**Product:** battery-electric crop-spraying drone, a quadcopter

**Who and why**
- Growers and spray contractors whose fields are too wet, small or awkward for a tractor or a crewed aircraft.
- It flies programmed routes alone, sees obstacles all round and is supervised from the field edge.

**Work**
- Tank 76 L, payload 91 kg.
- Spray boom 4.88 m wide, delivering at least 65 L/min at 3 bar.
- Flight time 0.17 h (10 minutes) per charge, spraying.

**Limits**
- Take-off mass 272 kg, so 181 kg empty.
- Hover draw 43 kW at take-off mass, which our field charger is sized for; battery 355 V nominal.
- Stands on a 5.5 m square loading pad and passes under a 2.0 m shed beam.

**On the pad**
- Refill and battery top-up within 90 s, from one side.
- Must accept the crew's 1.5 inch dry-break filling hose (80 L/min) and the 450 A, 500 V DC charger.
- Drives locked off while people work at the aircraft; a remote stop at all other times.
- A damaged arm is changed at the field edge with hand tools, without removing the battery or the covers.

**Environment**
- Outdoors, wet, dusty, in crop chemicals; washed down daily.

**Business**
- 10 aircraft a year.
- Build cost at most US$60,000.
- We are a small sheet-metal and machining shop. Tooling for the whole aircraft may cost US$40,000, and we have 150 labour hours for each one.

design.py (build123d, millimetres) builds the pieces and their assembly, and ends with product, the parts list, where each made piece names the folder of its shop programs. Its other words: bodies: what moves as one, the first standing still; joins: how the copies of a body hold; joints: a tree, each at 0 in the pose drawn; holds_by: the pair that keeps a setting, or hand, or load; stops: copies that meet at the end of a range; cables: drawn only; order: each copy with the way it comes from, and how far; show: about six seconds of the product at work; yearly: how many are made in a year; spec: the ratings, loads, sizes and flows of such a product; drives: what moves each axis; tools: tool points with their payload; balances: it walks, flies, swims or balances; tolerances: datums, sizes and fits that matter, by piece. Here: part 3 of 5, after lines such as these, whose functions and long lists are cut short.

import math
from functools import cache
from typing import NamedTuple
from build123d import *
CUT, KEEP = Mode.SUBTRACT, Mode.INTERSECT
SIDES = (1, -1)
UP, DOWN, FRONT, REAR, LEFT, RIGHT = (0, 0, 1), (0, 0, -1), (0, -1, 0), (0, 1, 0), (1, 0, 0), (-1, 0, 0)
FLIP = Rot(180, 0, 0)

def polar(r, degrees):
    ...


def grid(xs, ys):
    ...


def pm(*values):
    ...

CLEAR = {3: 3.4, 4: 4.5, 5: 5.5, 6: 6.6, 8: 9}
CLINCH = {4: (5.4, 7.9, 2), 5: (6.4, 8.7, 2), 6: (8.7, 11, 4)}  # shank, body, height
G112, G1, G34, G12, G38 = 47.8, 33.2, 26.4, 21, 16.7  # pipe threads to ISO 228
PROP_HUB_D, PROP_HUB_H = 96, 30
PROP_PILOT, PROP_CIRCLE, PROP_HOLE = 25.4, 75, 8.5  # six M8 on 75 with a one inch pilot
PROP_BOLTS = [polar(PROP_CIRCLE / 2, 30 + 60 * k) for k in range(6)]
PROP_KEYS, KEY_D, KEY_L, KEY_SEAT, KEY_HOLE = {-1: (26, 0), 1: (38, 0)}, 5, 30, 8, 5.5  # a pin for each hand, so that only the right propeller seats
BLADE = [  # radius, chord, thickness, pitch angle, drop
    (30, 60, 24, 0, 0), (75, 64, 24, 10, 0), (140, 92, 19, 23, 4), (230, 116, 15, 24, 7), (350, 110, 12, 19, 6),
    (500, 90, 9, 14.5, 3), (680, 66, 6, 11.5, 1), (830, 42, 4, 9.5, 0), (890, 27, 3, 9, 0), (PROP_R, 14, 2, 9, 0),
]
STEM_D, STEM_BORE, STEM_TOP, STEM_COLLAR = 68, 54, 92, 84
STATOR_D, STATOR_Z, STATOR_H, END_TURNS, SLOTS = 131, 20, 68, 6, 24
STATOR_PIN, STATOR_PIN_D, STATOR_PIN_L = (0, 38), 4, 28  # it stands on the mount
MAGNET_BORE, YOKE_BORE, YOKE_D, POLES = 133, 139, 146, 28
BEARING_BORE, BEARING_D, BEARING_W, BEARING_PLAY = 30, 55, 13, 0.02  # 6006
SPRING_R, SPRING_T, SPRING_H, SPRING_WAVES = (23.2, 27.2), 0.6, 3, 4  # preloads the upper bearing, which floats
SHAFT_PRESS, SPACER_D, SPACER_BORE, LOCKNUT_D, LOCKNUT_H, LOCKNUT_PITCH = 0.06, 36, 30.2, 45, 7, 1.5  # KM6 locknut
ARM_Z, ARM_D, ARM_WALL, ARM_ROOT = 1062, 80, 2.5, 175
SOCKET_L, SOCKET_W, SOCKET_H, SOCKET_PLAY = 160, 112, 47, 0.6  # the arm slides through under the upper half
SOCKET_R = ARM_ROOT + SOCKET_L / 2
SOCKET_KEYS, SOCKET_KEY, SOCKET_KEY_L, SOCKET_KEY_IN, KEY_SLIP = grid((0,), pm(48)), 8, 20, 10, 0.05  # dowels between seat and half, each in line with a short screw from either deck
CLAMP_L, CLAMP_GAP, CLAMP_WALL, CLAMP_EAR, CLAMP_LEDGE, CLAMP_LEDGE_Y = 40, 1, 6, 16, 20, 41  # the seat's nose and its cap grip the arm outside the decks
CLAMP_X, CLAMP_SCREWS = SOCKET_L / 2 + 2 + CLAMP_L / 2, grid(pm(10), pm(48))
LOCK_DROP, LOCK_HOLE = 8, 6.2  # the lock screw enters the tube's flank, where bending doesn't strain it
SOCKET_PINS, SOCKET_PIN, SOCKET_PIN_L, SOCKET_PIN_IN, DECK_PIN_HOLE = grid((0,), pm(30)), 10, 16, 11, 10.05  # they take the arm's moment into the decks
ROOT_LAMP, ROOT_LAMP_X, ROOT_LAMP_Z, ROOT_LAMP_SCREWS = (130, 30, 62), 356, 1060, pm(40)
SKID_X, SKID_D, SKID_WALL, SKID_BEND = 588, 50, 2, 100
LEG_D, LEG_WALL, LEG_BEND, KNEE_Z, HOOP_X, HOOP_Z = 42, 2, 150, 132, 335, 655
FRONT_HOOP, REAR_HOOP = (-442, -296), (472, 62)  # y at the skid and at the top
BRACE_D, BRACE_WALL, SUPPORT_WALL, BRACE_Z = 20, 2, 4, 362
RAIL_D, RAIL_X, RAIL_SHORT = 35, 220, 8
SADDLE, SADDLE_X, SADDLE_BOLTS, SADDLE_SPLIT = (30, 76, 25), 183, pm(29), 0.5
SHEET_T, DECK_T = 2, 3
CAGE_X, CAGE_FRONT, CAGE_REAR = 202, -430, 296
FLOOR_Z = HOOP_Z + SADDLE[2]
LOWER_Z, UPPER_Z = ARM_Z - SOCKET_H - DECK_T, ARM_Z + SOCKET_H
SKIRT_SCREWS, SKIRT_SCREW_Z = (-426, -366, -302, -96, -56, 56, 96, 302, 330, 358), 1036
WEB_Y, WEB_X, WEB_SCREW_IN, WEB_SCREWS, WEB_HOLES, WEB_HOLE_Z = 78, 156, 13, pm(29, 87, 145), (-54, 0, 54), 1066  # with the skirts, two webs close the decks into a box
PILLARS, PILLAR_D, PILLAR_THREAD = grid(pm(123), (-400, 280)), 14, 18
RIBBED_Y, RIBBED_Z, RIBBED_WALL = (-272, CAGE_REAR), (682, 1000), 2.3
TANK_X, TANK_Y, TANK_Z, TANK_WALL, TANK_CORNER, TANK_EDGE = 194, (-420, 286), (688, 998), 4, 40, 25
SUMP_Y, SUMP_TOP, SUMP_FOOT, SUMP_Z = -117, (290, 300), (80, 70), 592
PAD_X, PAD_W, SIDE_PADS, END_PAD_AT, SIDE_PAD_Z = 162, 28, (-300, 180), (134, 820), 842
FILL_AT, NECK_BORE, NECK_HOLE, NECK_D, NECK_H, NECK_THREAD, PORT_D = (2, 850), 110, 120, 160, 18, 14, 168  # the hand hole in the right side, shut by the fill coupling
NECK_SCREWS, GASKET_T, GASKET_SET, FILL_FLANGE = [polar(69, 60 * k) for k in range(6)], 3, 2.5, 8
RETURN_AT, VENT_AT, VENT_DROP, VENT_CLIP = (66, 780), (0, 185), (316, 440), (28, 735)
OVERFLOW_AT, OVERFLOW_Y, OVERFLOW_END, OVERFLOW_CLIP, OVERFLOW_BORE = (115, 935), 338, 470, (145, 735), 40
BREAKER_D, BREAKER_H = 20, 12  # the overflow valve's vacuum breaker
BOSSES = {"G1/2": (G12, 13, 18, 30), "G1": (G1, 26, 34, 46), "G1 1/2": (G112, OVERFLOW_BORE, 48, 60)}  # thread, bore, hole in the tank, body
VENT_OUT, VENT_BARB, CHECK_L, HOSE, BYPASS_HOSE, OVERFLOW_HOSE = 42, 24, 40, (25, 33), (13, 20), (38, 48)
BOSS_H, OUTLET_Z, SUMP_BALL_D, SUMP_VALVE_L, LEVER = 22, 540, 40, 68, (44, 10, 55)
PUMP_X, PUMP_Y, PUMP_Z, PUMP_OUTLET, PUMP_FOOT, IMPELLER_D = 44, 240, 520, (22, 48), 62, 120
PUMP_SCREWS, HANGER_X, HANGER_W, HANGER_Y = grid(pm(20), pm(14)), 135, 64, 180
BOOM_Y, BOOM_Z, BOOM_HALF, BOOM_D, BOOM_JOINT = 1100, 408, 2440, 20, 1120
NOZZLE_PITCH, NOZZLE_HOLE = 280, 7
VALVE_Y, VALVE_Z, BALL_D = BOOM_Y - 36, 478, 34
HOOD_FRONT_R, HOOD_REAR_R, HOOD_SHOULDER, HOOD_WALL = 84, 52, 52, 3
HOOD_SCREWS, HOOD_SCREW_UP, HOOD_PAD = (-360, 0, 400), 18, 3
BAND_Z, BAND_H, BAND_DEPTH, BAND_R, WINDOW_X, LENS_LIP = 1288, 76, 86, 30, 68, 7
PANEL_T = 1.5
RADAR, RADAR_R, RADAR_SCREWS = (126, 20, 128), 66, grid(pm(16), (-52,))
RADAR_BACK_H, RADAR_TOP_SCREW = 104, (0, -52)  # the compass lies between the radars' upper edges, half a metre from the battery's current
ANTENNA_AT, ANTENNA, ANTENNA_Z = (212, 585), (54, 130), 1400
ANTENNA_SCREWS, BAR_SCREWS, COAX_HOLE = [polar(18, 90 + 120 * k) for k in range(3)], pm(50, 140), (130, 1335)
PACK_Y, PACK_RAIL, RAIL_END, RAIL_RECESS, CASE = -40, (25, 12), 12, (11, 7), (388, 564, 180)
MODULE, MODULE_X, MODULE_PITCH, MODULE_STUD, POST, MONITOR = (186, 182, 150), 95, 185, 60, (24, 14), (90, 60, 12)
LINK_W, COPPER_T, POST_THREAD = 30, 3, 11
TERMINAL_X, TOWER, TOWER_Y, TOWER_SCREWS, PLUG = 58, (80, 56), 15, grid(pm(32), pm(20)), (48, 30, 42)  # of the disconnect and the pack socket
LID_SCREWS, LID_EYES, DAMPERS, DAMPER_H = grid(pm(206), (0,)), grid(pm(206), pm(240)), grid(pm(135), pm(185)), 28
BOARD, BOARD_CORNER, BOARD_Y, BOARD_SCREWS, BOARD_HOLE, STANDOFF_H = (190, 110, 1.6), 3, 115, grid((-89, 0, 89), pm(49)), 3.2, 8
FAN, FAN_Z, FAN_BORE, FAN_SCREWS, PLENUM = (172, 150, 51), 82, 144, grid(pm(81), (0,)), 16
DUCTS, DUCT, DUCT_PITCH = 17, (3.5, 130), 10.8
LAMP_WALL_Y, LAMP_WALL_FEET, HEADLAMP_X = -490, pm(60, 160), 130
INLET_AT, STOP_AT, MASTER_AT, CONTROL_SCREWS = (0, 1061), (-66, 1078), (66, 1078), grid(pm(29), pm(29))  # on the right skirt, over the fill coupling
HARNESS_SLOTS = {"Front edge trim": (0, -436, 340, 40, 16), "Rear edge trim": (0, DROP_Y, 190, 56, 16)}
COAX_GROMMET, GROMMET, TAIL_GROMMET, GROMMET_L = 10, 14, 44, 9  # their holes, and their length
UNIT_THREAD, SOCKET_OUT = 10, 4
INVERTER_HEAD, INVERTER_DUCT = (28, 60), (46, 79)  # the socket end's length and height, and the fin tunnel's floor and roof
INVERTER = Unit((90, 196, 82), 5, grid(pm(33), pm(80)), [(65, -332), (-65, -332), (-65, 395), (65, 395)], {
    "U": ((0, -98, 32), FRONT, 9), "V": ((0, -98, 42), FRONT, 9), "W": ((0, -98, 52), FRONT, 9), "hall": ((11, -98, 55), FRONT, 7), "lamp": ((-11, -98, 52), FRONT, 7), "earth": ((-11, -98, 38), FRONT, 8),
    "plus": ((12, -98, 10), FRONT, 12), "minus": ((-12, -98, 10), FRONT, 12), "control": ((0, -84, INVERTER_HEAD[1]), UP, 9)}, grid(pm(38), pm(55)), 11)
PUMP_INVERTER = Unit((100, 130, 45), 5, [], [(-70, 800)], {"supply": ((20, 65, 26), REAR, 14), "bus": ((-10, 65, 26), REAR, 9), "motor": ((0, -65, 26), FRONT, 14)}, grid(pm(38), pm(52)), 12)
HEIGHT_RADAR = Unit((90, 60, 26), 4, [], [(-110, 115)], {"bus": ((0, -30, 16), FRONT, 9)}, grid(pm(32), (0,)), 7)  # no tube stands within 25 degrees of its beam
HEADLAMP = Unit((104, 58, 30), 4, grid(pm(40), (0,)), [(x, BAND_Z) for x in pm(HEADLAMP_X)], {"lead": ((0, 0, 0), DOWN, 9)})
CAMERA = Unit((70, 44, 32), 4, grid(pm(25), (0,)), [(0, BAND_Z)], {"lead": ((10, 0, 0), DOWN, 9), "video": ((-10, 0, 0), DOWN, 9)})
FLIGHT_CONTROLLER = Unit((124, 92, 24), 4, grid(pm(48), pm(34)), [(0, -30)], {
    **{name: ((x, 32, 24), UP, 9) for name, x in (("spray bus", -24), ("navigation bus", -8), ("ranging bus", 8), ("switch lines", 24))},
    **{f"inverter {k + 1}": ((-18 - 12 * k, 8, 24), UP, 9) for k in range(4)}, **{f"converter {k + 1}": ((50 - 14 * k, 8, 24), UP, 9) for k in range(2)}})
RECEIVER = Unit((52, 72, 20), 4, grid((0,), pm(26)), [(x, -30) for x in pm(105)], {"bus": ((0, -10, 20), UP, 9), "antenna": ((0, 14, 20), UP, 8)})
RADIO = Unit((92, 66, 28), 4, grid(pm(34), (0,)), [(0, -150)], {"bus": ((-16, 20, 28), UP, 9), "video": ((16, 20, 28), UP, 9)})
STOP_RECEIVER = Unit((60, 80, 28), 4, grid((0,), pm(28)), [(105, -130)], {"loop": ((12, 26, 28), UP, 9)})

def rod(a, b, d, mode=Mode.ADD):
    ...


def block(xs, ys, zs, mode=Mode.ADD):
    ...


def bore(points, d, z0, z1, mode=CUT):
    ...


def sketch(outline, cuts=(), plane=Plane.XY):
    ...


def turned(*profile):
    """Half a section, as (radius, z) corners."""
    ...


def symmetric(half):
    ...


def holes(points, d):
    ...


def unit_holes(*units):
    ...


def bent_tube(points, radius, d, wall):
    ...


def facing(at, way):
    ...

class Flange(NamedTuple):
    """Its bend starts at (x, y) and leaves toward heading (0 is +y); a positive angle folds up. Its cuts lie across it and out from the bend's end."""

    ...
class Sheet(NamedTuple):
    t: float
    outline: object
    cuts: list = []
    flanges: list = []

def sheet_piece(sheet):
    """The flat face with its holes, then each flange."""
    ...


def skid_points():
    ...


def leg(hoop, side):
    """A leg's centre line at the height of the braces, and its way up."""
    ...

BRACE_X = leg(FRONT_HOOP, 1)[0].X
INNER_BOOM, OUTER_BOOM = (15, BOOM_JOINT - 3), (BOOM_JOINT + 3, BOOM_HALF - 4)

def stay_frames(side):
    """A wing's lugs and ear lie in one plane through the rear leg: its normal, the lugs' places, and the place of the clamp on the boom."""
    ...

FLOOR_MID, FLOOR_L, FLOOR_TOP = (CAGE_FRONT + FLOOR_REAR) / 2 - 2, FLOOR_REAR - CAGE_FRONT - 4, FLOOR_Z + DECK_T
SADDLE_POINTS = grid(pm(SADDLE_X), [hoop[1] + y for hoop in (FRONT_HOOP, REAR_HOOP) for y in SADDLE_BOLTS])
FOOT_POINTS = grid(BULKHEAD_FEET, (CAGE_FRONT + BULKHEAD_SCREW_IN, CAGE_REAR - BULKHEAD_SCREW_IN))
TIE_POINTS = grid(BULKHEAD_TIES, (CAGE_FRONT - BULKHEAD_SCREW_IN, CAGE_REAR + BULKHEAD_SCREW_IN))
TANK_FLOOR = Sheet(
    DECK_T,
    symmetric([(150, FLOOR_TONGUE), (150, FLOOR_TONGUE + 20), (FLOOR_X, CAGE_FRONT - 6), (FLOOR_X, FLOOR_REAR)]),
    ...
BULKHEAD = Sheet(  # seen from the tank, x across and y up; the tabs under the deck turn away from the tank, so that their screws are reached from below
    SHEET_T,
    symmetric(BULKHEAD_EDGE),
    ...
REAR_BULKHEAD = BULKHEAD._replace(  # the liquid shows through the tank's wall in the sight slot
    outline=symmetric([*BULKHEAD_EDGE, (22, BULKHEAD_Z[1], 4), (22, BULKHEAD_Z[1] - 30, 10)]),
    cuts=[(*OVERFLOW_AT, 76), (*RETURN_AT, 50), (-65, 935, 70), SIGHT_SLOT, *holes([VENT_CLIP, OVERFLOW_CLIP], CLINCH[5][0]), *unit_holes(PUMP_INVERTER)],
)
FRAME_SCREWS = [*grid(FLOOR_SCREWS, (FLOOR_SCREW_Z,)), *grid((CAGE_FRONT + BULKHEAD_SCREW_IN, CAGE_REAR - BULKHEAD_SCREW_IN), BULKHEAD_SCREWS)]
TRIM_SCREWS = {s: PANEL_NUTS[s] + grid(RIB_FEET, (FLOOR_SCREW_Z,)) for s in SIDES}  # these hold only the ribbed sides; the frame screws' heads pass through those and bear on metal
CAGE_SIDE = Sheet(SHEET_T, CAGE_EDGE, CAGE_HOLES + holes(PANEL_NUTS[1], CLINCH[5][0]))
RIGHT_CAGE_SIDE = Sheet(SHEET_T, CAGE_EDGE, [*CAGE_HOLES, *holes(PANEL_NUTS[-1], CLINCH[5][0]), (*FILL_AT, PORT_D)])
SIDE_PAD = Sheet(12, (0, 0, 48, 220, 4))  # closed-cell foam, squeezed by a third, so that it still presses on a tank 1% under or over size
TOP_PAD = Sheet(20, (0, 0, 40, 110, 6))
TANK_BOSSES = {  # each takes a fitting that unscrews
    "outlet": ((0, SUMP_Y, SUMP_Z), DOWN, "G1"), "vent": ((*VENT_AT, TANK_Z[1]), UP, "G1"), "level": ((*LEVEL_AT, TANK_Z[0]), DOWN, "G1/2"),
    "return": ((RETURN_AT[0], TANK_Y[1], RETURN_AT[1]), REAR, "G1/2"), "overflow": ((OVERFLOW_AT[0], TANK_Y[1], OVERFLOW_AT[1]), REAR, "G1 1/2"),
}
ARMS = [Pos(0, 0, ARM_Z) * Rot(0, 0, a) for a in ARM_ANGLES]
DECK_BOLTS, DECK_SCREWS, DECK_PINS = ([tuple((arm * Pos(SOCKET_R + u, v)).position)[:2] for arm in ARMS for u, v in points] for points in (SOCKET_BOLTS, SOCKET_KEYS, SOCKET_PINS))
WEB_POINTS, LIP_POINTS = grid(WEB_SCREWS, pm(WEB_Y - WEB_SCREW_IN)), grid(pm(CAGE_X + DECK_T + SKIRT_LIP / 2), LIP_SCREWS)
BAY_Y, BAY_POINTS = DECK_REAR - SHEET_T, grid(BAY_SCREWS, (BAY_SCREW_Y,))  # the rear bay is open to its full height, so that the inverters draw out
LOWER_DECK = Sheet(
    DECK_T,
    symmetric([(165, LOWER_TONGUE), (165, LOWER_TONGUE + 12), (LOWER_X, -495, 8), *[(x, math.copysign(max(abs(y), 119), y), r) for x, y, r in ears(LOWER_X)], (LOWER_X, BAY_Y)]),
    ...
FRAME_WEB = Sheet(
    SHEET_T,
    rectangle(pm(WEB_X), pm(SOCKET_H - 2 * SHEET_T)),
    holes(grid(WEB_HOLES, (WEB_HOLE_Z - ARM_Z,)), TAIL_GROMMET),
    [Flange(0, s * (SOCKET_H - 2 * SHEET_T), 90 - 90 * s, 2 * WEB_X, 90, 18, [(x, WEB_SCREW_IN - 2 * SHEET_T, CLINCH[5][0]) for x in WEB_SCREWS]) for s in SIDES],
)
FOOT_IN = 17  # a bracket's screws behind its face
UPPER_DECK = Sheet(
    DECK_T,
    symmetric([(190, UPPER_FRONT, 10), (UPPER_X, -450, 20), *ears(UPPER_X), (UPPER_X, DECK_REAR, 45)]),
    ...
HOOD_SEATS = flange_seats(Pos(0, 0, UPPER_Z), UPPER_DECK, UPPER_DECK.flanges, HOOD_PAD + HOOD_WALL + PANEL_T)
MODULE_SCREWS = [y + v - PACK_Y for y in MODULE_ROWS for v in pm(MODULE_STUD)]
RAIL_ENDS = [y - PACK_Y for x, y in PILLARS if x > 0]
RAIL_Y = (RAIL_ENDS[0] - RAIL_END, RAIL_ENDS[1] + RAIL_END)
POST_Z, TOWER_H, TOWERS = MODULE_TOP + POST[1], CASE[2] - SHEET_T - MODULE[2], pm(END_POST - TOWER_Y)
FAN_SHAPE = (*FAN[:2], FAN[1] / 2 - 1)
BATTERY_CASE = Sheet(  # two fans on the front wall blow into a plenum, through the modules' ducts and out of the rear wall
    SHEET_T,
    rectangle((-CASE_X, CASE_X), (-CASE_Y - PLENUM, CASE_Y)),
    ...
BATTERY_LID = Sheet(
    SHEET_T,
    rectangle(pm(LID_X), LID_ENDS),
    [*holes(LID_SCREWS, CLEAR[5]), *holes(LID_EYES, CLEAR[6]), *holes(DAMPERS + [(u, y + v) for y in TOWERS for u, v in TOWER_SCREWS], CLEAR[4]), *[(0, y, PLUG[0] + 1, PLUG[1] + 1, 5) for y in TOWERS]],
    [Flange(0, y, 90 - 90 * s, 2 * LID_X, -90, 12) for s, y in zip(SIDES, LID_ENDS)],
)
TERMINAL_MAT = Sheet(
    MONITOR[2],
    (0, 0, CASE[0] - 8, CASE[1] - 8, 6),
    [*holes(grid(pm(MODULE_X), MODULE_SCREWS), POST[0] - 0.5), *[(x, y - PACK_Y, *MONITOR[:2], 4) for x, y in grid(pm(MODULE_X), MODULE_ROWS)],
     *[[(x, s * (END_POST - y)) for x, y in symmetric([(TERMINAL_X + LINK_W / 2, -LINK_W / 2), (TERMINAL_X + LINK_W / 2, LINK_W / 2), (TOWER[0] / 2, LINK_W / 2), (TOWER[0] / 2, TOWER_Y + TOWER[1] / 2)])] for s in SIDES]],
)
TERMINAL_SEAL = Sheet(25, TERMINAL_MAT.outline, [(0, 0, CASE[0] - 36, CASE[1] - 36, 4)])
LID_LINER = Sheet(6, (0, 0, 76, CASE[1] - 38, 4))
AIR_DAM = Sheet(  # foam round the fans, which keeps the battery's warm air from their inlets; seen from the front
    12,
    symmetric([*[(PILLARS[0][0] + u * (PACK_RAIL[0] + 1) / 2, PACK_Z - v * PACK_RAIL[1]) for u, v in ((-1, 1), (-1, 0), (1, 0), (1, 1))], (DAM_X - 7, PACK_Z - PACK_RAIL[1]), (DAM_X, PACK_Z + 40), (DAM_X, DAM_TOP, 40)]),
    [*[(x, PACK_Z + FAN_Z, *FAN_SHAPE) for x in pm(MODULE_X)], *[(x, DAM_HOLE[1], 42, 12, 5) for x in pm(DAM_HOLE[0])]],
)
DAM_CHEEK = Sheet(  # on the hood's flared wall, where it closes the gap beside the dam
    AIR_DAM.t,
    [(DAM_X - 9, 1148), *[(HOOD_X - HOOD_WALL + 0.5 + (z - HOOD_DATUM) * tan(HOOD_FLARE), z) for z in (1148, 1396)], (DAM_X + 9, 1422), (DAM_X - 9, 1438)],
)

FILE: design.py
AVIONICS_TRAY = Sheet(
    SHEET_T,
    (0, 0, 300, 400, 15),
    [*holes(DAMPERS, CLEAR[4]), *[(x, BOARD_Y + y, 4.2) for x, y in BOARD_SCREWS], *unit_holes(FLIGHT_CONTROLLER, RECEIVER, RADIO, STOP_RECEIVER), (-100, -130, 70, 70, 10)],
)
MODULE_LINK, END_LINK = (Sheet(COPPER_T, (0, 0, LINK_W, span + LINK_W, 4), holes(grid((0,), pm(span / 2)), CLEAR[8])) for span in (MODULE_PITCH - 2 * MODULE_STUD, MODULE_X - TERMINAL_X))
BRACKET_Z = UPPER_Z + DECK_T + 2 * SHEET_T
LAMP_WALL = Sheet(  # seen from behind, x across and y up
    SHEET_T,
    symmetric([(185, BRACKET_Z), (185, BAND_Z + 34, 8)]),
    [*unit_holes(HEADLAMP, CAMERA), *[(x, BAND_Z, 14) for x in pm(HEADLAMP_X, CAMERA.sockets["lead"][0][0])], *[(x, 1190, 140, 100, 20) for x in pm(88)]],
    [Flange(0, BRACKET_Z, 180, 370, 90, 26, [(x, FOOT_IN - 2 * SHEET_T, CLEAR[5]) for x in LAMP_WALL_FEET])],
)


def make_battery_case():
    return sheet_piece(BATTERY_CASE)

def make_battery_lid():
    return sheet_piece(BATTERY_LID)


def make_battery_rail():
    w, h = PACK_RAIL
    with BuildPart() as rail:
        block(pm(w / 2), RAIL_Y, (0, h))
        bore(grid((0,), MODULE_SCREWS + RAIL_ENDS), CLEAR[6], 0, h)
        bore(grid((0,), MODULE_SCREWS), RAIL_RECESS[0], 0, RAIL_RECESS[1])
    return rail.part


def make_module_link():
    return sheet_piece(MODULE_LINK)


def make_end_link():
    return sheet_piece(END_LINK)


def make_terminal_mat():
    return sheet_piece(TERMINAL_MAT)


def make_terminal_seal():
    return sheet_piece(TERMINAL_SEAL)


def make_lid_liner():
    return sheet_piece(LID_LINER)


def make_air_dam():
    return sheet_piece(AIR_DAM)


def make_dam_cheek():
    return sheet_piece(DAM_CHEEK)


def make_avionics_tray():
    return sheet_piece(AVIONICS_TRAY)


def make_lamp_wall():
    return sheet_piece(LAMP_WALL)


def make_signal_board():
    with BuildPart() as board:
        extrude(sketch((0, 0, *BOARD[:2], BOARD_CORNER), holes(BOARD_SCREWS, BOARD_HOLE)), BOARD[2])
    return board.part


# ---- Standard parts, modelled simply

CAP_HEADS = {3: 5.5, 5: 8.5, 6: 10, 8: 13}
BUTTON_HEADS = {4: (7.6, 2.2), 5: (9.5, 2.75), 6: (10.5, 3.3), 8: (14, 4.4)}
WASHERS = {4: (4.3, 9, 0.8), 5: (5.3, 10, 1), 6: (6.4, 12, 1.6), 8: (8.4, 16, 1.6)}
LOCK_NUTS = {4: (7, 3.2, 5), 5: (8, 4.7, 6.2), 6: (10, 5.2, 7)}


def screw(head, d, length, socket):
    with BuildPart() as piece:
        revolve(turned((0, -length), (d / 2 - 0.5, -length), (d / 2, 0.5 - length), (d / 2, 0), *head, (0, head[-1][1])), Axis.Z)
        with BuildSketch(Plane.XY.offset(head[-1][1])):
            RegularPolygon(socket / 2, 6, major_radius=False)
        extrude(amount=-head[-1][1] / 2, mode=CUT)
    return piece.part


def cap_screw(d, length):
    r = CAP_HEADS[d] / 2
    return screw([(r, 0), (r, 0.9 * d), (r - 0.1 * d, d)], d, length, 0.8 * d)


def button_screw(d, length):
    r, h = BUTTON_HEADS[d][0] / 2, BUTTON_HEADS[d][1]
    return screw([(r, 0), (r, 0.15 * h), (0.88 * r, 0.45 * h), (0.45 * r, h)], d, length, 0.6 * d)


def nut(d, flats, h, top=0):
    with BuildPart() as piece:
        with BuildSketch():
            RegularPolygon(flats / 2, 6, major_radius=False)
        extrude(amount=h)
        if top:
            bore([(0, 0)], 0.9 * flats, h, top, Mode.ADD)
        bore([(0, 0)], d, 0, max(h, top))
    return piece.part


def lock_nut(d):
    return nut(d, *LOCK_NUTS[d])


def round_part(*profile):
    with BuildPart() as piece:
        revolve(turned(*profile), Axis.Z)
    return piece.part


def ring(inside, outside, z0, z1):
    return round_part((inside / 2, z0), (outside / 2, z0), (outside / 2, z1), (inside / 2, z1))


def washer(d):
    return ring(*WASHERS[d][:2], 0, WASHERS[d][2])


def clinch_nut(d):
    shank, body, h = CLINCH[d]
    return round_part((d / 2, -0.9), (shank / 2, -0.9), (shank / 2, 0), (body / 2, 0), (body / 2, h), (d / 2, h))


def dowel(d, length):
    lead = d / 10
    return round_part((0, 0), (d / 2 - lead, 0), (d / 2, lead), (d / 2, length - lead), (d / 2 - lead, length), (0, length))


def make_lifting_eye():
    with BuildPart() as eye:
        revolve(turned((0, -13), (2.5, -13), (3, -12.5), (3, 0), (10, 0), (10, 3), (7, 6), (0, 6)), Axis.Z)
        with Locations(Plane((0, 0, 19), z_dir=LEFT)):
            Torus(14, 4)
    return eye.part


def bobbin(d, h, thread, depth):
    with BuildPart() as piece:
        revolve(turned((0, 0), (d / 2, 0), (d / 2, 4), (d / 2 - 2, h / 2), (d / 2, h - 4), (d / 2, h), (0, h)), Axis.Z)
        bore([(0, 0)], thread, 0, depth)
        bore([(0, 0)], thread, h - depth, h)
    return piece.part


def bush(bore_d, d, length, head, head_h):
    """A grommet or a tube's plug, with its head on z = 0."""
    return round_part((bore_d / 2, -length), (d / 2 - 0.5, -length), (d / 2, 1 - length), (d / 2, 0), (head / 2, 0), (head / 2, head_h, 1), (bore_d / 2, head_h))


def grommet(d, bore_d=None):
    """Half a millimetre over its hole; a sealing one is an eighth over, and its bore half a millimetre under its cable."""
    return bush(bore_d or d - 4, d + (round(d / 8, 1) if bore_d else 0.5), GROMMET_L, d + 4, 2)


def edge_trim(name):
    """It keeps the harness off a slot's cut edge; its lower lip is left out."""
    _, _, w, h, r = HARNESS_SLOTS[name]
    opening, sleeve, lip = [(0, 0, w + 2 * by, h + 2 * by, r + by) for by in (-2, 0.25, 3)]
    with BuildPart() as trim:
        extrude(sketch(sleeve, [opening]), 2 * DECK_T, dir=DOWN)
        extrude(sketch(lip, [opening]), 2, dir=UP)
    return trim.part


def ball_track(play):
    return [(19 + play, BEARING_W / 2 - 3.5 + play), (17.5 + play, BEARING_W / 2 - 1.5 + play), (17.5 + play, BEARING_W / 2 + 1.5 - play), (19 + play, BEARING_W / 2 + 3.5 - play)]


def make_inner_ring():
    return round_part((BEARING_BORE / 2, 0), (19, 0), *ball_track(0), (19, BEARING_W), (BEARING_BORE / 2, BEARING_W))


def make_outer_ring():
    """With its seals, and its row of balls as one ridge."""
    r, w = BEARING_D / 2, BEARING_W
    return round_part((19.3, 0.5), (24, 0.5), (24, 0), (r - 0.5, 0), (r, 0.5), (r, w - 0.5), (r - 0.5, w), (24, w), (24, w - 0.5), (19.3, w - 0.5), *ball_track(0.02)[::-1])


def make_wave_spring():
    """Drawn 0.2 higher than its room."""
    rise = (SPRING_H + 0.2 - SPRING_T) / 2
    edges = [Edge.make_spline([(*polar(r, a), rise + polar(rise, SPRING_WAVES * a)[0]) for a in range(5, 360, 5)]) for r in SPRING_R]
    with BuildPart() as spring:
        extrude(Face.make_surface_from_curves(*edges), SPRING_T, dir=UP)
    return spring.part


def make_shaft_locknut():
    with BuildPart() as piece:
        revolve(turned((BEARING_BORE / 2, 0), (19, 0), (LOCKNUT_D / 2, -2), (LOCKNUT_D / 2, -LOCKNUT_H), (BEARING_BORE / 2, -LOCKNUT_H)), Axis.Z)
        with PolarLocations(LOCKNUT_D / 2, 4):
            Box(4, 5, 2 * LOCKNUT_H, mode=CUT)
    return piece.part


# ---- Bought units: their cases, mountings and sockets, with little of their insides


def make_stator():
    mid = STATOR_Z + STATOR_H / 2
    with BuildPart() as stator:
        with BuildSketch(Plane.XY.offset(STATOR_Z)):
            Circle(STATOR_D / 2)
            Circle(STATOR_D / 2 - 2.5, mode=CUT)
            with PolarLocations(STATOR_D / 2, SLOTS, 180 / SLOTS):
                Rectangle(8, 3, mode=CUT)
            with PolarLocations(53.5, SLOTS):
                Rectangle(21, 7)
            Circle(44)
            Circle(STEM_D / 2 + 0.03, mode=CUT)
        extrude(amount=STATOR_H)
        coil = extrude(sketch((0, mid, 11.6, STATOR_H + 2 * END_TURNS, 5), plane=Plane.YZ.offset(47)), 15, mode=Mode.PRIVATE)
        with PolarLocations(0, SLOTS):
            add(coil)
        bore([STATOR_PIN], STATOR_PIN_D + 0.2, STATOR_Z, STATOR_Z + 10)
    return stator.part


def make_magnet_ring():
    with BuildPart() as rotor:
        with BuildSketch(Plane.XY.offset(STATOR_Z)):
            Circle(YOKE_D / 2)
            Circle(YOKE_BORE / 2, mode=CUT)
            with PolarLocations(MAGNET_BORE / 2 + 2, POLES):
                Rectangle(4, 12.5)
        extrude(amount=STATOR_H)
    return rotor.part


def blade_section(r, chord, thickness, angle, drop, hand):
    """A cambered aerofoil whose leading edge faces the way the blade moves."""
    def point(u, side):
        half = 5 * thickness * (0.2969 * math.sqrt(u) - 0.126 * u - 0.3516 * u**2 + 0.2843 * u**3 - 0.1015 * u**4) + 0.25 * u
        ahead, high = chord * (0.42 - u), side * half + 0.12 * chord * u * (1 - u) * min(r / 200, 1) ** 2
        c, s = polar(1, angle)
        return r, hand * (ahead * c - high * s), PROP_HUB_H / 2 - drop + ahead * s + high * c

    stations = (1, 0.8, 0.55, 0.3, 0.12, 0.03)
    points = [*(point(u, 1) for u in stations), point(0, 0), *(point(u, -1) for u in stations[::-1])]
    return Face(Wire([Edge.make_spline(points, parameters=list(range(len(points)))), Edge.make_line(points[-1], points[0])]))


def propeller(hand):
    with BuildPart() as prop:
        blade = loft([blade_section(*row, hand) for row in BLADE], mode=Mode.PRIVATE)
        bore([(0, 0)], PROP_HUB_D, 0, PROP_HUB_H, Mode.ADD)
        with PolarLocations(0, 2):
            add(blade)
        bore([(0, 0)], PROP_PILOT, -1, PROP_HUB_H + 1)
        bore(PROP_BOLTS, PROP_HOLE, -1, PROP_HUB_H + 1)
        bore([PROP_KEYS[hand]], KEY_HOLE, -1, KEY_SEAT)
    return prop.part


def unit_box(unit, fins=0, lens=None):
    w, l, h = unit.size
    with BuildPart() as piece:
        extrude(sketch((0, 0, w, l, 5)), h)
        if fins:
            with Locations((0, 18, h)), GridLocations(10, 0, int(w / 10) - 1, 1):
                Box(6, l - 30, 2 * fins, mode=CUT)
        if lens:
            extrude(sketch(lens, plane=Plane.XY.offset(h)), 4)
        for at, way, d in unit.sockets.values():
            rod(at, Vector(at) + Vector(way) * SOCKET_OUT, d)
        if unit.holes:
            bore(unit.holes, unit.thread, 0, UNIT_THREAD)
        if unit.through:
            bore(unit.through, CLEAR[unit.thread], 0, h)
            bore(unit.through, 2 * unit.thread + 1, unit.foot, h)
    return piece.part


def make_inverter():
    """Two fans at the outer end blow through its fin tunnel and out over the socket end."""
    (w, l, h), (floor, roof) = INVERTER.size, INVERTER_DUCT
    head, mid = INVERTER_HEAD[0] - l / 2, (floor + roof) / 2
    with BuildPart() as inverter:
        add(unit_box(INVERTER))
        block(pm(w), (-l / 2, head), (INVERTER_HEAD[1], h), CUT)
        block(pm(w), (head, head + 20), (floor, h), CUT)
        with Locations((0, l / 2 + head, mid)), GridLocations(8, 0, 8, 1):
            Box(5, l, roof - floor, mode=CUT)
        for x in pm(w / 4 - 2):
            rod((x, l / 2 - 28, mid - 2), (x, l / 2, mid - 2), 38, CUT)
            rod((x, l / 2 - 30, mid - 2), (x, l / 2 - 2, mid - 2), 18)
        at, way, d = INVERTER.sockets["control"]
        rod(at, Vector(at) + Vector(way) * SOCKET_OUT, d)
    return inverter.part


MODULE_FEET = grid((PILLARS[0][0] - MODULE_X,), pm(MODULE_STUD))


def make_battery_module():
    w, l, h = MODULE
    with BuildPart() as module:
        extrude(sketch((0, 0, w, l, 4)), h)
        with Locations((0, 0, FAN_Z - SHEET_T)), GridLocations(DUCT_PITCH, 0, DUCTS, 1):
            Box(DUCT[0], l, DUCT[1], mode=CUT)  # air ducts on both faces of each sealed cell
        extrude(sketch((0, 0, *MONITOR[:2], 4), plane=Plane.XY.offset(h)), MONITOR[2])
        bore(grid((0,), pm(MODULE_STUD)), POST[0], h, h + POST[1], Mode.ADD)
        bore(grid((0,), pm(MODULE_STUD)), 8, h + POST[1] - POST_THREAD, h + POST[1])
        bore(MODULE_FEET, 6, 0, 12)
    return module.part


def lid_unit(handle):
    """Terminals under the end links, a sealing flange under the lid, and the plug that stands through it, drawn mated."""
    w, l, h = PLUG
    with BuildPart() as piece:
        block(pm(TERMINAL_X + LINK_W / 2), pm(LINK_W / 2), (0, POST[1]))
        extrude(sketch((0, TOWER_Y, *TOWER, 4)), TOWER_H)
        extrude(sketch((0, TOWER_Y, w, l, 5)), TOWER_H + h)
        if handle:
            extrude(sketch((0, TOWER_H + h + 8, w - 4, 28, 6), [(0, TOWER_H + h + 8, w - 16, 14, 4)], Plane.XZ.offset(-TOWER_Y)), 5, both=True)
        bore(grid(pm(TERMINAL_X), (0,)), 8, POST[1] - POST_THREAD, POST[1])
        bore([(u, TOWER_Y + v) for u, v in TOWER_SCREWS], 4, TOWER_H - UNIT_THREAD, TOWER_H)
    return piece.part


def make_fan():
    h = FAN[2]
    with BuildPart() as fan:
        extrude(sketch((0, 0, *FAN_SHAPE), [(0, 0, FAN_BORE)]), h)
        bore([(0, 0)], 62, 0, h, Mode.ADD)
        with Locations((0, 0, 1.5)):
            Box(FAN_BORE + 2, 4, 3)
            Box(4, FAN_BORE + 2, 3)
        with PolarLocations(48, 7), Locations((0, 0, h / 2 + 2)):
            Box(42, 40, 2, rotation=(45, 0, 0))
        bore(FAN_SCREWS, 4, 0, UNIT_THREAD)
    return fan.part


def make_root_lamp():
    w, depth, h = ROOT_LAMP
    with BuildPart() as lamp:
        extrude(sketch((0, 0, w, h, 8), plane=Plane.XZ.offset(-depth / 2)), depth + 1)
        bore(grid(ROOT_LAMP_SCREWS, (0,)), 4, -h / 2, UNIT_THREAD - h / 2)
    return lamp.part


def make_navigation_lamp():
    return round_part((0, -12), (6, -12), (6, 0), (16, 0), (16, 22, 15), (0, 22))


def make_radar():
    w, t, h = RADAR
    with BuildPart() as radar:
        extrude(sketch((0, h / 2, w, h, 30), plane=Plane.XZ.offset(RADAR_R)), t)
        fillet(radar.edges().group_by(Axis.Y)[0], 9)
        block(pm(28), (-RADAR_R, -38), (0, RADAR_BACK_H))
        bore(RADAR_SCREWS, 4, 0, UNIT_THREAD)
        bore([RADAR_TOP_SCREW], 4, RADAR_BACK_H - UNIT_THREAD, RADAR_BACK_H)
    return radar.part


def make_antenna():
    d, h = ANTENNA
    with BuildPart() as antenna:
        revolve(turned((0, 0), (d / 2 + 3, 0), (d / 2 + 3, 18), (d / 2, 22), (d / 2, h, 12), (0, h)), Axis.Z)
        bore(ANTENNA_SCREWS, 4, 0, UNIT_THREAD)
    return antenna.part


def make_charge_inlet():
    """Flange and sprung cap outside the panel, body through it; the cap is drawn shut."""
    with BuildPart() as inlet:
        extrude(sketch((0, 0, 72, 72, 6)), 12)
        revolve(turned((0, -36), (28, -36), (28, 26), (30, 26), (30, 34, 3), (0, 34)), Axis.Z)
        block(pm(10), (-38, 36), (26, 32))
        bore(CONTROL_SCREWS, 4, 0, UNIT_THREAD)
    return inlet.part


def make_stop_button():
    return round_part((0, -40), (9.5, -40), (9.5, -14), (11, -14), (11, 0), (15, 0), (15, 8), (9, 8), (9, 16), (20, 16), (20, 30, 9), (0, 30))


def make_master_switch():
    """Its block stands behind the panel, and its barrel through it; the key is drawn in."""
    with BuildPart() as switch:
        extrude(sketch((0, 0, 36, 36, 3)), -38)
        bore([(0, 0)], 22, 0, 14, Mode.ADD)
        extrude(sketch((0, 23, 20, 20, 5), plane=Plane.XZ), 2, both=True)
    return switch.part


def make_thumb_screw():
    return round_part((0, -16), (2, -16), (2.5, -15.5), (2.5, 0), (10, 0), (10, 4, 1), (0, 4))


# Plumbing, in the aircraft's coordinates: 25 mm hose from the sump to the boom
OUTLET_X, OUTLET_Y, PRESSURE_Z = PUMP_X + PUMP_OUTLET[0], PUMP_Y + 85, PUMP_Z + PUMP_OUTLET[1]
RELIEF_END, METER_END, BYPASS_Z, PIPE_THREAD, BARB = OUTLET_Y + 56, OUTLET_Y + 116, PRESSURE_Z + 44, 14, 32
VALVE_TOP, VENT_Z, LEVEL_Z = SUMP_Z - BOSS_H, TANK_Z[1] + VENT_OUT, TANK_Z[0] - 44
VENT = [(0, VENT_AT[1] + VENT_BARB, VENT_Z), (0, VENT_DROP[0], VENT_Z), (0, *VENT_DROP)]  # the breather ends below the pump
SUCTION = [(0, SUMP_Y + SUMP_VALVE_L / 2, OUTLET_Z), (0, 0, OUTLET_Z), (0, 120, PUMP_Z), (0, PUMP_Y - 34, PUMP_Z)]
FEED = [(OUTLET_X, METER_END, PRESSURE_Z), (OUTLET_X, 740, PRESSURE_Z), (0, 950, VALVE_Z), (0, VALVE_Y - 28, VALVE_Z)]
BYPASS = [(OUTLET_X, RELIEF_END - 12, BYPASS_Z), (OUTLET_X, 490, BYPASS_Z), (OUTLET_X, 490, RETURN_AT[1]), (OUTLET_X, TANK_Y[1] + BOSS_H + CHECK_L, RETURN_AT[1])]
OVERFLOW_OUT, OVERFLOW_BODY = OVERFLOW_Y - TANK_Y[1] - BOSS_H, 56
OVERFLOW = [(OVERFLOW_AT[0], OVERFLOW_Y, z) for z in (OVERFLOW_AT[1] - OVERFLOW_BODY / 2 - 4, OVERFLOW_END)]  # it ends behind the pump, on the side away from the crew
TEE_TOP, NOZZLE_SEAT = BOOM_Z + 32, -38


def run_y(x, z, steps, mode=Mode.ADD):
    for y0, y1, d in steps:
        rod((x, y0, z), (x, y1, z), d, mode)


def run_x(steps, mode=Mode.ADD):
    for x0, x1, d in steps:
        rod((x0, PUMP_Y, PUMP_Z), (x1, PUMP_Y, PUMP_Z), d, mode)


def make_tank_boss(size):
    thread, inside, hole, body = BOSSES[size]
    floor = BOSS_H - PIPE_THREAD - 2
    return round_part((inside / 2, -TANK_WALL), (hole / 2, -TANK_WALL), (hole / 2, 0), (body / 2 + 5, 0), (body / 2 + 5, 4), (body / 2, 4), (body / 2, BOSS_H), (thread / 2, BOSS_H), (thread / 2, floor), (inside / 2, floor))


def make_tank_neck():
    with BuildPart() as neck:
        revolve(turned((NECK_BORE / 2, -TANK_WALL), (NECK_HOLE / 2, -TANK_WALL), (NECK_HOLE / 2, 0), (NECK_D / 2, 0), (NECK_D / 2, NECK_H), (NECK_BORE / 2, NECK_H)), Axis.Z)
        bore(NECK_SCREWS, 6, NECK_H - NECK_THREAD, NECK_H)
    return neck.part


def make_vent_valve():
    """A float in its dome, which isn't drawn, shuts it when liquid comes up."""
    out = VENT_OUT - BOSS_H
    with BuildPart() as valve:
        revolve(turned((0, -PIPE_THREAD), (G1 / 2, -PIPE_THREAD), (G1 / 2, 0), (21, 0), (21, out + 17, 6), (0, out + 17)), Axis.Z)
        run_y(0, out, [(0, VENT_BARB, 30), (VENT_BARB, VENT_BARB + BARB, HOSE[0])])
        bore([(0, 0)], 26, -PIPE_THREAD, out + 12)
        run_y(0, out, [(0, VENT_BARB + BARB, 21)], CUT)
    return valve.part


def make_overflow_valve():
    """A light spring, which isn't drawn, holds its disc shut against slosh. It passes the whole fill flow with under 0.05 bar in the tank.
    The vacuum breaker on top lets air into the outlet, so that the hose can't siphon the tank."""
    r, start = OVERFLOW_BODY / 2, OVERFLOW_AT[1] - OVERFLOW[0][2]
    with BuildPart() as valve:
        revolve(turned((0, -PIPE_THREAD), (G112 / 2, -PIPE_THREAD), (G112 / 2, 0), (r, 0), (r, OVERFLOW_OUT + r, 6), (0, OVERFLOW_OUT + r)), Axis.Z)
        run_y(0, OVERFLOW_OUT, [(0, -start, OVERFLOW_HOSE[0] + 6), (-start, -start - BARB, OVERFLOW_HOSE[0]), (0, r + BREAKER_H, BREAKER_D)])
        bore([(0, 0)], OVERFLOW_BORE, -PIPE_THREAD, OVERFLOW_OUT + r - 6)
        run_y(0, OVERFLOW_OUT, [(0, -start - BARB, OVERFLOW_HOSE[0] - 4)], CUT)
    return valve.part


def make_level_sensor():
    end = TANK_Z[0] - BOSS_H - LEVEL_Z + 8
    return round_part((0, -PIPE_THREAD), (G12 / 2, -PIPE_THREAD), (G12 / 2, 0), (13, 0), (13, end, 2), (0, end))


def make_sump_valve():
    """Three ways, about its ball: the tank above, the pump behind, the drain ahead."""
    half, top, (out, w, _) = SUMP_VALVE_L / 2, VALVE_TOP - OUTLET_Z, LEVER
    with BuildPart() as valve:
        run_y(0, 0, [(-half, half, 54), (-half - BARB, half + BARB, HOSE[0])])
        bore([(0, 0)], 42, 0, top, Mode.ADD)
        bore([(0, 0)], G1, top, top + PIPE_THREAD, Mode.ADD)
        rod((0, 0, 0), (8 - out, 0, 0), 22)
        for side in SIDES:  # the lever's stops
            block((-out, -20), (side * 16, side * 24), (w / 2, w / 2 + 6))
        Sphere(SUMP_BALL_D / 2 + 0.05, mode=CUT)
        run_y(0, 0, [(-half - BARB, half + BARB, 21)], CUT)
        bore([(0, 0)], 21, 0, top + PIPE_THREAD)
        rod((0, 0, 0), (-out, 0, 0), w + 0.1, CUT)
    return valve.part


def make_sump_ball():
    """Lever down to spray, forward to shut the tank off, aft to drain it."""
    out, w, length = LEVER
    with BuildPart() as ball:
        Sphere(SUMP_BALL_D / 2)
        rod((0, 0, 0), (-out, 0, 0), w)
        block((-out, 6 - out), pm(w / 2), (-length, 0))
        rod((0, -10.5, 0), (0, SUMP_BALL_D, 0), 21, CUT)
        rod((0, 0, 0), (0, 0, SUMP_BALL_D), 20.9, CUT)
    return ball.part


def make_fill_coupling():  # 1.5 inch dry-break adapter
    with BuildPart() as coupling:
        revolve(turned((19, 0), (NECK_D / 2, 0), (NECK_D / 2, FILL_FLANGE), (26, FILL_FLANGE), (26, 30), (31, 30), (31, 44), (24, 48), (24, 56), (27, 60), (27, 72), (19, 72), (19, 66), (0, 66), (0, 60), (19, 60)), Axis.Z)
        bore(NECK_SCREWS, CLEAR[6], 0, FILL_FLANGE)
    return coupling.part


def make_return_valve():
    """Its poppet, which isn't drawn, keeps the tank from running back through the bypass."""
    barb = BYPASS_HOSE[0] / 2
    return round_part((5, -PIPE_THREAD), (G12 / 2, -PIPE_THREAD), (G12 / 2, 0), (14, 0), (14, CHECK_L), (barb, CHECK_L), (barb, CHECK_L + BARB), (5, CHECK_L + BARB))


def make_strainer():
    y = SUCTION[-1][1]
    with BuildPart() as strainer:
        with Locations((0, PUMP_Y, PUMP_Z)):
            add(round_part((0, -92), (12, -92), (28, -80, 6), (28, -36), (31.5, -36), (31.5, -22), (30, -22), (30, 24, 8), (0, 24)))
        run_x([(0, PUMP_X - 12, 40), (0, PUMP_X - 12 + PIPE_THREAD, G1)])
        run_y(0, PUMP_Z, [(y, PUMP_Y, 34), (y - BARB, y, HOSE[0])])
        bore([(0, PUMP_Y)], 46, PUMP_Z - 76, PUMP_Z + 18)
        run_x([(0, PUMP_X + 4, 25)], CUT)
        run_y(0, PUMP_Z, [(y - BARB, PUMP_Y, 21)], CUT)
    return strainer.part


def make_pump_head():
    x = PUMP_X
    with BuildPart() as head:
        run_x([(x, x + 44, IMPELLER_D + 30)])
        fillet(head.edges().filter_by(GeomType.CIRCLE), 8)
        run_x([(x - 12, x, 46)])
        run_y(OUTLET_X, PRESSURE_Z, [(PUMP_Y, OUTLET_Y, 42)])
        run_x([(x + 6, x + 38, IMPELLER_D + 12), (x - 12, x + 4, G1), (x, x + 6, 25), (x + 38, x + 44, 15.1)], CUT)
        run_y(OUTLET_X, PRESSURE_Z, [(PUMP_Y, OUTLET_Y, 25), (OUTLET_Y - PIPE_THREAD - 2, OUTLET_Y, G1)], CUT)
    return head.part


def make_pump_motor():
    x = PUMP_X + 44
    with BuildPart() as motor:
        run_x([(x, x + 96, 100), (x + 96, x + 114, 108)])
        block([HANGER_X + u for u in pm(HANGER_W / 2 - 2)], [PUMP_Y + v for v in pm(23)], (PUMP_Z + 40, PUMP_Z + PUMP_FOOT))
        bore([(x + 105, PUMP_Y)], 14, PUMP_Z + 50, PUMP_Z + 60, Mode.ADD)
        run_x([(x, x + 104, 15.1)], CUT)
        bore([(HANGER_X + u, PUMP_Y + v) for u, v in PUMP_SCREWS], 6, PUMP_Z + PUMP_FOOT - 12, PUMP_Z + PUMP_FOOT)
    return motor.part


def make_pump_impeller():
    """Backward vanes; their tips run at 31 m/s, for 4.9 bar against a shut outlet."""
    with BuildPart() as impeller:
        run_x([(PUMP_X + 33, PUMP_X + 37.9, IMPELLER_D), (PUMP_X + 20, PUMP_X + 147.9, 15)])
        with BuildSketch(Plane((PUMP_X + 33, PUMP_Y, PUMP_Z), z_dir=RIGHT)):
            with PolarLocations(40, 6):
                Rectangle(54, 3, rotation=-35)
            Circle(IMPELLER_D / 2, mode=KEEP)
        extrude(amount=20)
    return impeller.part


def make_relief_valve():
    y, mid = OUTLET_Y, OUTLET_Y + 22
    with BuildPart() as valve:
        run_y(OUTLET_X, PRESSURE_Z, [(y - PIPE_THREAD, y, G1), (y, RELIEF_END, 44)])
        bore([(OUTLET_X, mid)], 34, PRESSURE_Z, BYPASS_Z + 22, Mode.ADD)
        bore([(OUTLET_X, mid)], 24, BYPASS_Z + 22, BYPASS_Z + 40, Mode.ADD)
        run_y(OUTLET_X, BYPASS_Z, [(mid, BYPASS[0][1], 20), (mid, BYPASS[0][1] + BARB, BYPASS_HOSE[0])])
        run_y(OUTLET_X, PRESSURE_Z, [(y - PIPE_THREAD, RELIEF_END, 25), (RELIEF_END - PIPE_THREAD - 2, RELIEF_END, G1)], CUT)
        run_y(OUTLET_X, BYPASS_Z, [(mid, BYPASS[0][1] + BARB, 10)], CUT)
        bore([(OUTLET_X, mid)], 14, PRESSURE_Z, BYPASS_Z + 8)
    return valve.part


def make_flow_meter():
    with BuildPart() as meter:
        run_y(OUTLET_X, PRESSURE_Z, [(RELIEF_END - PIPE_THREAD, RELIEF_END, G1), (RELIEF_END, METER_END, 44), (METER_END, METER_END + BARB, HOSE[0])])
        block((OUTLET_X - 44, OUTLET_X - 14), (RELIEF_END + 8, METER_END - 8), [PRESSURE_Z + v for v in pm(16)])
        run_y(OUTLET_X, PRESSURE_Z, [(RELIEF_END - PIPE_THREAD, METER_END + BARB, 21)], CUT)
    return meter.part


def make_spray_valve():
    y = FEED[-1][1]
    with BuildPart() as valve:
        run_y(0, VALVE_Z, [(y - BARB, y, HOSE[0]), (y, BOOM_Y - 10, 48)])
        bore([(0, BOOM_Y)], 36, TEE_TOP, VALVE_Z + 16, Mode.ADD)
        bore([(0, BOOM_Y)], G34, TEE_TOP - PIPE_THREAD, TEE_TOP, Mode.ADD)
        extrude(sketch((0, VALVE_Y + 10, 64, 72, 8), plane=Plane.XY.offset(VALVE_Z + 22)), 28)
        with Locations((0, VALVE_Y, VALVE_Z)):
            Sphere(BALL_D / 2 + 0.05, mode=CUT)
        run_y(0, VALVE_Z, [(y - BARB, BOOM_Y, 19)], CUT)
        bore([(0, BOOM_Y)], 20, TEE_TOP - PIPE_THREAD, VALVE_Z + 11)
        bore([(0, VALVE_Y)], 8.1, VALVE_Z, VALVE_Z + 40.1)
    return valve.part


def make_valve_ball():
    with BuildPart() as ball:
        Sphere(BALL_D / 2)
        bore([(0, 0)], 8, 0, 40, Mode.ADD)
        rod((0, -BALL_D, 0), (0, BALL_D, 0), 19, CUT)
    return ball.part


def compression_end(seat):
    """Body, nut and socket of a compression fitting for 20 mm tube, from the tube's end outward."""
    return [(14, seat + 8), (17, seat + 8), (17, seat + 26), (14, seat + 29), (BOOM_D / 2, seat + 29), (BOOM_D / 2, seat)]


def make_boom_coupling(seat=3):
    half = compression_end(seat) + [(8.5, seat)]
    with BuildPart() as coupling:
        revolve(sketch([(x, r) for r, x in half] + [(-x, r) for r, x in half[::-1]]), Axis.X)
    return coupling.part


def make_boom_tee():
    top = TEE_TOP - BOOM_Z
    with BuildPart() as tee:
        add(make_boom_coupling(INNER_BOOM[0]))
        bore([(0, 0)], 34, 10.5, top, Mode.ADD)
        bore([(0, 0)], 16, 0, top)
        bore([(0, 0)], G34, top - PIPE_THREAD - 2, top)
    return tee.part


def make_boom_plug():
    with BuildPart() as plug:
        revolve(sketch([(4, 0), (4, 14), *[(-x, r) for r, x in compression_end(0)], (0, 0)]), Axis.X)
    return plug.part


def make_nozzle_body():
    with BuildPart() as body:
        rod((-11, 0, 0), (11, 0, 0), 29)
        bore([(0, 0)], 18, NOZZLE_SEAT, 0, Mode.ADD)
        bore([(0, 0)], G38, NOZZLE_SEAT - 8, NOZZLE_SEAT, Mode.ADD)
        rod((0, 0, -26), (0, 14, -26), 14)
        rod((0, 14, -26), (0, 26, -26), 22)
        bore([(0, 0)], 10, 0, 22, Mode.ADD)
        bore([(0, 0)], 18, 22, 32, Mode.ADD)  # the clamp's knob
        rod((-11, 0, 0), (11, 0, 0), BOOM_D, CUT)
        bore([(0, 0)], NOZZLE_HOLE, NOZZLE_SEAT - 8, 0)
    return body.part


def make_nozzle_tip():
    return round_part((G38 / 2, 0), (11.5, 0), (11.5, -13), (6, -16), (5, -22), (1.5, -22), (3.5, -12), (3.5, -9), (G38 / 2, -9))


def make_hose(points, size, radius):
    return bent_tube(points, radius, size[1], (size[1] - size[0]) / 2)


def make_overflow_hose():
    return ring(*OVERFLOW_HOSE, 0, OVERFLOW[0][2] - OVERFLOW[1][2])


def make_hose_clip(d):
    with BuildPart() as clip:
        bore([(0, 0)], d + 1.6, -4.5, 4.5, Mode.ADD)
        block((d / 2, d / 2 + 7), pm(8), pm(4.5))
        bore([(0, 0)], d, -4.5, 4.5)
    return clip.part


def make_hose_hanger(d, axis_y, screw_x):
    y = CAGE_REAR - axis_y
    with BuildPart() as hanger:
        bore([(0, 0)], d + 4, -7.5, 7.5, Mode.ADD)
        block((0, 2), (y, 0), pm(7.5))
        block((0, screw_x + 8), (y, y + 2), pm(7.5))
        bore([(0, 0)], d, -7.5, 7.5)
        rod((screw_x, y, 0), (screw_x, y + 2, 0), CLEAR[5], CUT)
    return hanger.part


# ---- Where each copy stands

PLACES, WHERE = {}, {}
HERE = Location()


def place(name, *places):
    """Adds copies of a piece, and gives their names."""
    first = len(PLACES.setdefault(name, []))
    PLACES[name] += places
    names = [f"{name}-{first + k + 1}" for k in range(len(places))]
    WHERE.update(zip(names, places))
    return names


def copies(name, piece):
    return [at * piece for at in PLACES[name]]


def on(base, points, z=0, turn=HERE):
    return [base * Pos(*p, z) * turn for p in points]


def behind(seats, grip):
    """Where the nuts stand for screws on these seats."""
    return [seat * Pos(0, 0, -grip) * FLIP for seat in seats]

def clinch_nuts(host, sheet, under=False, but=()):
    """A nut in each clinch hole of a sheet: on its face or under it, but for some on the other side, and inside the bends of its flanges."""
    found = []

    def search(at, cuts, flanges, below):
        for d, (shank, _, _) in CLINCH.items():
            points = [c[:2] for c in cuts if isinstance(c, tuple) and c[2:] == (shank,)]
            found.extend(place(f"Clinch nut M{d}", *[at * (Pos(*p) * FLIP if below != (p in but) else Pos(*p, sheet.t)) for p in points]) if points else [])
        for f in flanges:
            search(at * f.end(sheet.t), f.cuts, f.flanges, f.angle < 0)

    search(WHERE[host], sheet.cuts, sheet.flanges, under)
    CLINCHED[host] = found


def fit_unit(name, unit, face, t, turns=(0, 0)):
    """Stands a unit's copies on a face, with screws through the sheet behind it, or through its foot into clinch nuts."""
    names = place(name, *[face * Pos(*p) * Rot(0, 0, a) for p, a in zip(unit.places, turns)])
    for n in names:
        length, seats = (unit.foot + t + CLINCH[unit.thread][2], on(WHERE[n], unit.through, unit.foot)) if unit.through else (10, on(WHERE[n], unit.holes, -t, FLIP))
        UNITS[n] = (unit, place(f"Screw M{unit.thread}x{length}, nylon patch", *seats))
    return names


def bolt_up(screw, d, seats):
    """Washers on the seats, and screws on the washers."""
    return place(f"Washer M{d}", *seats), place(screw, *[seat * level(WASHERS[d][2]) for seat in seats])


def level(z):
    return Pos(0, 0, z)


CLINCHED, UNITS = {}, {}
HALF_TURN = Rot(0, 0, 180)
FACE_FRONT, FACE_REAR = Plane.XZ.location, Plane((0, 0, 0), RIGHT, REAR).location

# Landing gear
front_hoop, rear_hoop = place("Front hoop", HERE), place("Rear hoop", HERE)
skids = place("Skid", *[Pos(x, 0) for x in pm(SKID_X)])
skid_caps = place("Skid cap", *[WHERE[s] * facing(a, Vector(a) - Vector(b)) for s in skids for a, b in (skid_points()[:2], skid_points()[:1:-1])])
gear_rails = place("Gear rail", *[Pos(x, FRONT_HOOP[1], HOOP_Z) for x in pm(RAIL_X)])
braces = place("Front brace", Pos(0, leg(FRONT_HOOP, 1)[0].Y, BRACE_Z)) + place("Rear brace", Pos(0, leg(REAR_HOOP, 1)[0].Y, BRACE_Z))
supports = place("Boom support", *[Pos(x, 0, BRACE_Z) for x in pm(BRACE_X)])
SADDLE_AT = grid(pm(SADDLE_X), (FRONT_HOOP[1], REAR_HOOP[1]))
upper_saddles, lower_saddles = place("Gear saddle", *on(HERE, SADDLE_AT, HOOP_Z)), place("Gear saddle", *on(HERE, SADDLE_AT, HOOP_Z, FLIP))
saddle_washers, saddle_bolts = bolt_up("Cap screw M6x60, nylon patch", 6, on(HERE, SADDLE_POINTS, HOOP_Z - SADDLE[2], FLIP))
stay_lugs = place("Stay lug", *[lug for side in SIDES for lug in stay_frames(side)[1]])

# Tank and cage
floor = place("Tank floor", level(FLOOR_Z))
clinch_nuts(floor[0], TANK_FLOOR)
height_radar = fit_unit("Height radar", HEIGHT_RADAR._replace(places=[(x, -y) for x, y in HEIGHT_RADAR.places]), level(FLOOR_Z) * FLIP, DECK_T)
tank_pads = place("Tank pad", *on(HERE, grid(pm(PAD_X), (sum(TANK_Y) / 2,)), FLOOR_TOP)) + place("Cross pad", level(FLOOR_TOP))
tank = place("Tank", HERE)
top_pads = place("Top pad", *on(HERE, grid(pm(148), (-320, 0)), LOWER_Z - TOP_PAD.t))
bosses = {use: place(f"Tank boss {size}", Plane(at, LEFT, out).location * Rot(0, 0, 180 * (out == REAR)))[0] for use, (at, out, size) in TANK_BOSSES.items()}
vent_valve, level_sensor, return_valve, overflow_valve = (place(name, WHERE[bosses[use]] * level(BOSS_H))
                                                          for name, use in (("Vent valve", "vent"), ("Level sensor", "level"), ("Return valve", "return"), ("Overflow valve", "overflow")))
FACE_RIGHT = Plane((0, 0, 0), FRONT, RIGHT).location
NECK = Pos(-TANK_X, *FILL_AT) * FACE_RIGHT
neck, fill_gasket, fill_coupling = (place(name, NECK * level(z)) for name, z in (("Tank neck", 0), ("Fill gasket", NECK_H + (GASKET_SET - GASKET_T) / 2), ("Fill coupling", NECK_H + GASKET_SET)))
fill_washers, fill_screws = bolt_up("Cap screw M6x25, nylon patch", 6, on(WHERE[fill_coupling[0]], NECK_SCREWS, FILL_FLANGE))
sump_valve = place("Sump valve", Pos(0, SUMP_Y, OUTLET_Z)) + place("Sump ball", Pos(0, SUMP_Y, OUTLET_Z))
bulkheads = place("Bulkhead", Pos(0, CAGE_FRONT) * FACE_REAR) + place("Rear bulkhead", Pos(0, CAGE_REAR) * FACE_FRONT)
cage_sides = place("Cage side", Plane.YZ.offset(CAGE_X).location) + place("Right cage side", Plane.YZ.offset(-CAGE_X - SHEET_T).location)
clinch_nuts(bulkheads[0], BULKHEAD)
clinch_nuts(bulkheads[1], REAR_BULKHEAD)
SIDE_PADS_ON = {n: place("End pad", *on(WHERE[n], grid(pm(END_PAD_AT[0]), END_PAD_AT[1:]), SHEET_T)) for n in bulkheads}
for n, side, sheet in zip(cage_sides, SIDES, (CAGE_SIDE, RIGHT_CAGE_SIDE)):
    clinch_nuts(n, sheet, under=side > 0)
    SIDE_PADS_ON[n] = place("Side pad", *on(WHERE[n], grid(SIDE_PADS, (SIDE_PAD_Z,)), -SIDE_PAD.t if side > 0 else SHEET_T))
pump_inverter = fit_unit("Pump inverter", PUMP_INVERTER._replace(places=[(-x, z) for x, z in PUMP_INVERTER.places]), Pos(0, CAGE_REAR) * FACE_REAR, SHEET_T)
CAGE_OUT = CAGE_X + SHEET_T
ribbed_sides = place("Left ribbed side", Plane.YZ.offset(CAGE_OUT).location) + place("Right ribbed side", Plane((-CAGE_OUT, 0, 0), FRONT, RIGHT).location)
cage_screws = place("Screw M5x10, nylon patch", *[facing((s * CAGE_OUT, y, z), (s, 0, 0)) for s in SIDES for y, z in FRAME_SCREWS])
trim_screws = place("Screw M5x10, nylon patch", *[facing((s * (CAGE_OUT + RIBBED_WALL), y, z), (s, 0, 0)) for s in SIDES for y, z in TRIM_SCREWS[s]])
floor_screws, tie_screws = (place("Screw M5x8, nylon patch", *on(HERE, points, z, FLIP)) for points, z in ((FOOT_POINTS, FLOOR_Z), (TIE_POINTS, LOWER_Z - SHEET_T)))
skirt_screws = place("Screw M6x12, nylon patch", *[facing((s * CAGE_OUT, y, SKIRT_SCREW_Z), (s, 0, 0)) for s in SIDES for y in SKIRT_SCREWS])

# Centre frame
LOWER_TOP, UPPER_TOP = LOWER_Z + DECK_T, UPPER_Z + DECK_T
lower_deck, upper_deck = place("Lower deck", level(LOWER_Z)), place("Upper deck", level(UPPER_Z))
clinch_nuts(lower_deck[0], LOWER_DECK, under=True, but=TIE_POINTS + BAY_POINTS)
clinch_nuts(upper_deck[0], UPPER_DECK, under=True)
webs = place("Frame web", Pos(0, WEB_Y, ARM_Z) * FACE_FRONT, Pos(0, -WEB_Y, ARM_Z) * FACE_REAR)
for n in webs:
    clinch_nuts(n, FRAME_WEB)
web_screws, box_screws = place("Screw M5x8, nylon patch", *on(HERE, WEB_POINTS, LOWER_Z, FLIP)), place("Screw M5x10, nylon patch", *on(HERE, WEB_POINTS + LIP_POINTS, UPPER_TOP))
hood_washers = place("Hood washer", *[seat * Pos(0, 0, -PANEL_T - HOOD_WALL - HOOD_PAD) for seat in HOOD_SEATS])
lower_sockets, upper_sockets = (place(name, *[arm * Pos(SOCKET_R, 0) * turn for arm in ARMS]) for name, turn in (("Socket seat", FLIP), ("Socket half", HERE)))
socket_pins = {n: place("Socket pin", *on(WHERE[n], SOCKET_PINS, SOCKET_H - SOCKET_PIN_IN)) for n in lower_sockets + upper_sockets}
socket_keys = {n: place("Socket key", *on(WHERE[n], SOCKET_KEYS, SOCKET_KEY_IN, FLIP)) for n in lower_sockets}
seat_washers, seat_screws = bolt_up("Cap screw M8x20, nylon patch", 8, on(HERE, DECK_BOLTS + DECK_SCREWS, LOWER_Z, FLIP))
half_washers, half_screws = bolt_up("Cap screw M8x20, nylon patch", 8, on(HERE, DECK_SCREWS, UPPER_TOP))
socket_washers, socket_bolts = bolt_up("Cap screw M8x70, nylon patch", 8, on(HERE, DECK_BOLTS, UPPER_TOP))
CLAMPS = [arm * Pos(SOCKET_R + CLAMP_X, 0) for arm in ARMS]
arm_caps = place("Arm cap", *CLAMPS)
clamp_washers, clamp_screws = bolt_up("Cap screw M6x35, nylon patch", 6, [seat for clamp in CLAMPS for seat in on(clamp, CLAMP_SCREWS, -CLAMP_LEDGE, FLIP)])  # 5 N m
lock_screws = place("Cap screw M6x20, nylon patch", *[clamp * facing((0, s * SOCKET_W / 2, -LOCK_DROP), (0, s, 0)) for clamp, s in zip(CLAMPS, 2 * SIDES)])
pillars, pillar_screws = place("Pillar", *on(HERE, PILLARS, LOWER_TOP)), place("Screw M6x16, nylon patch", *on(HERE, PILLARS, LOWER_Z, FLIP))
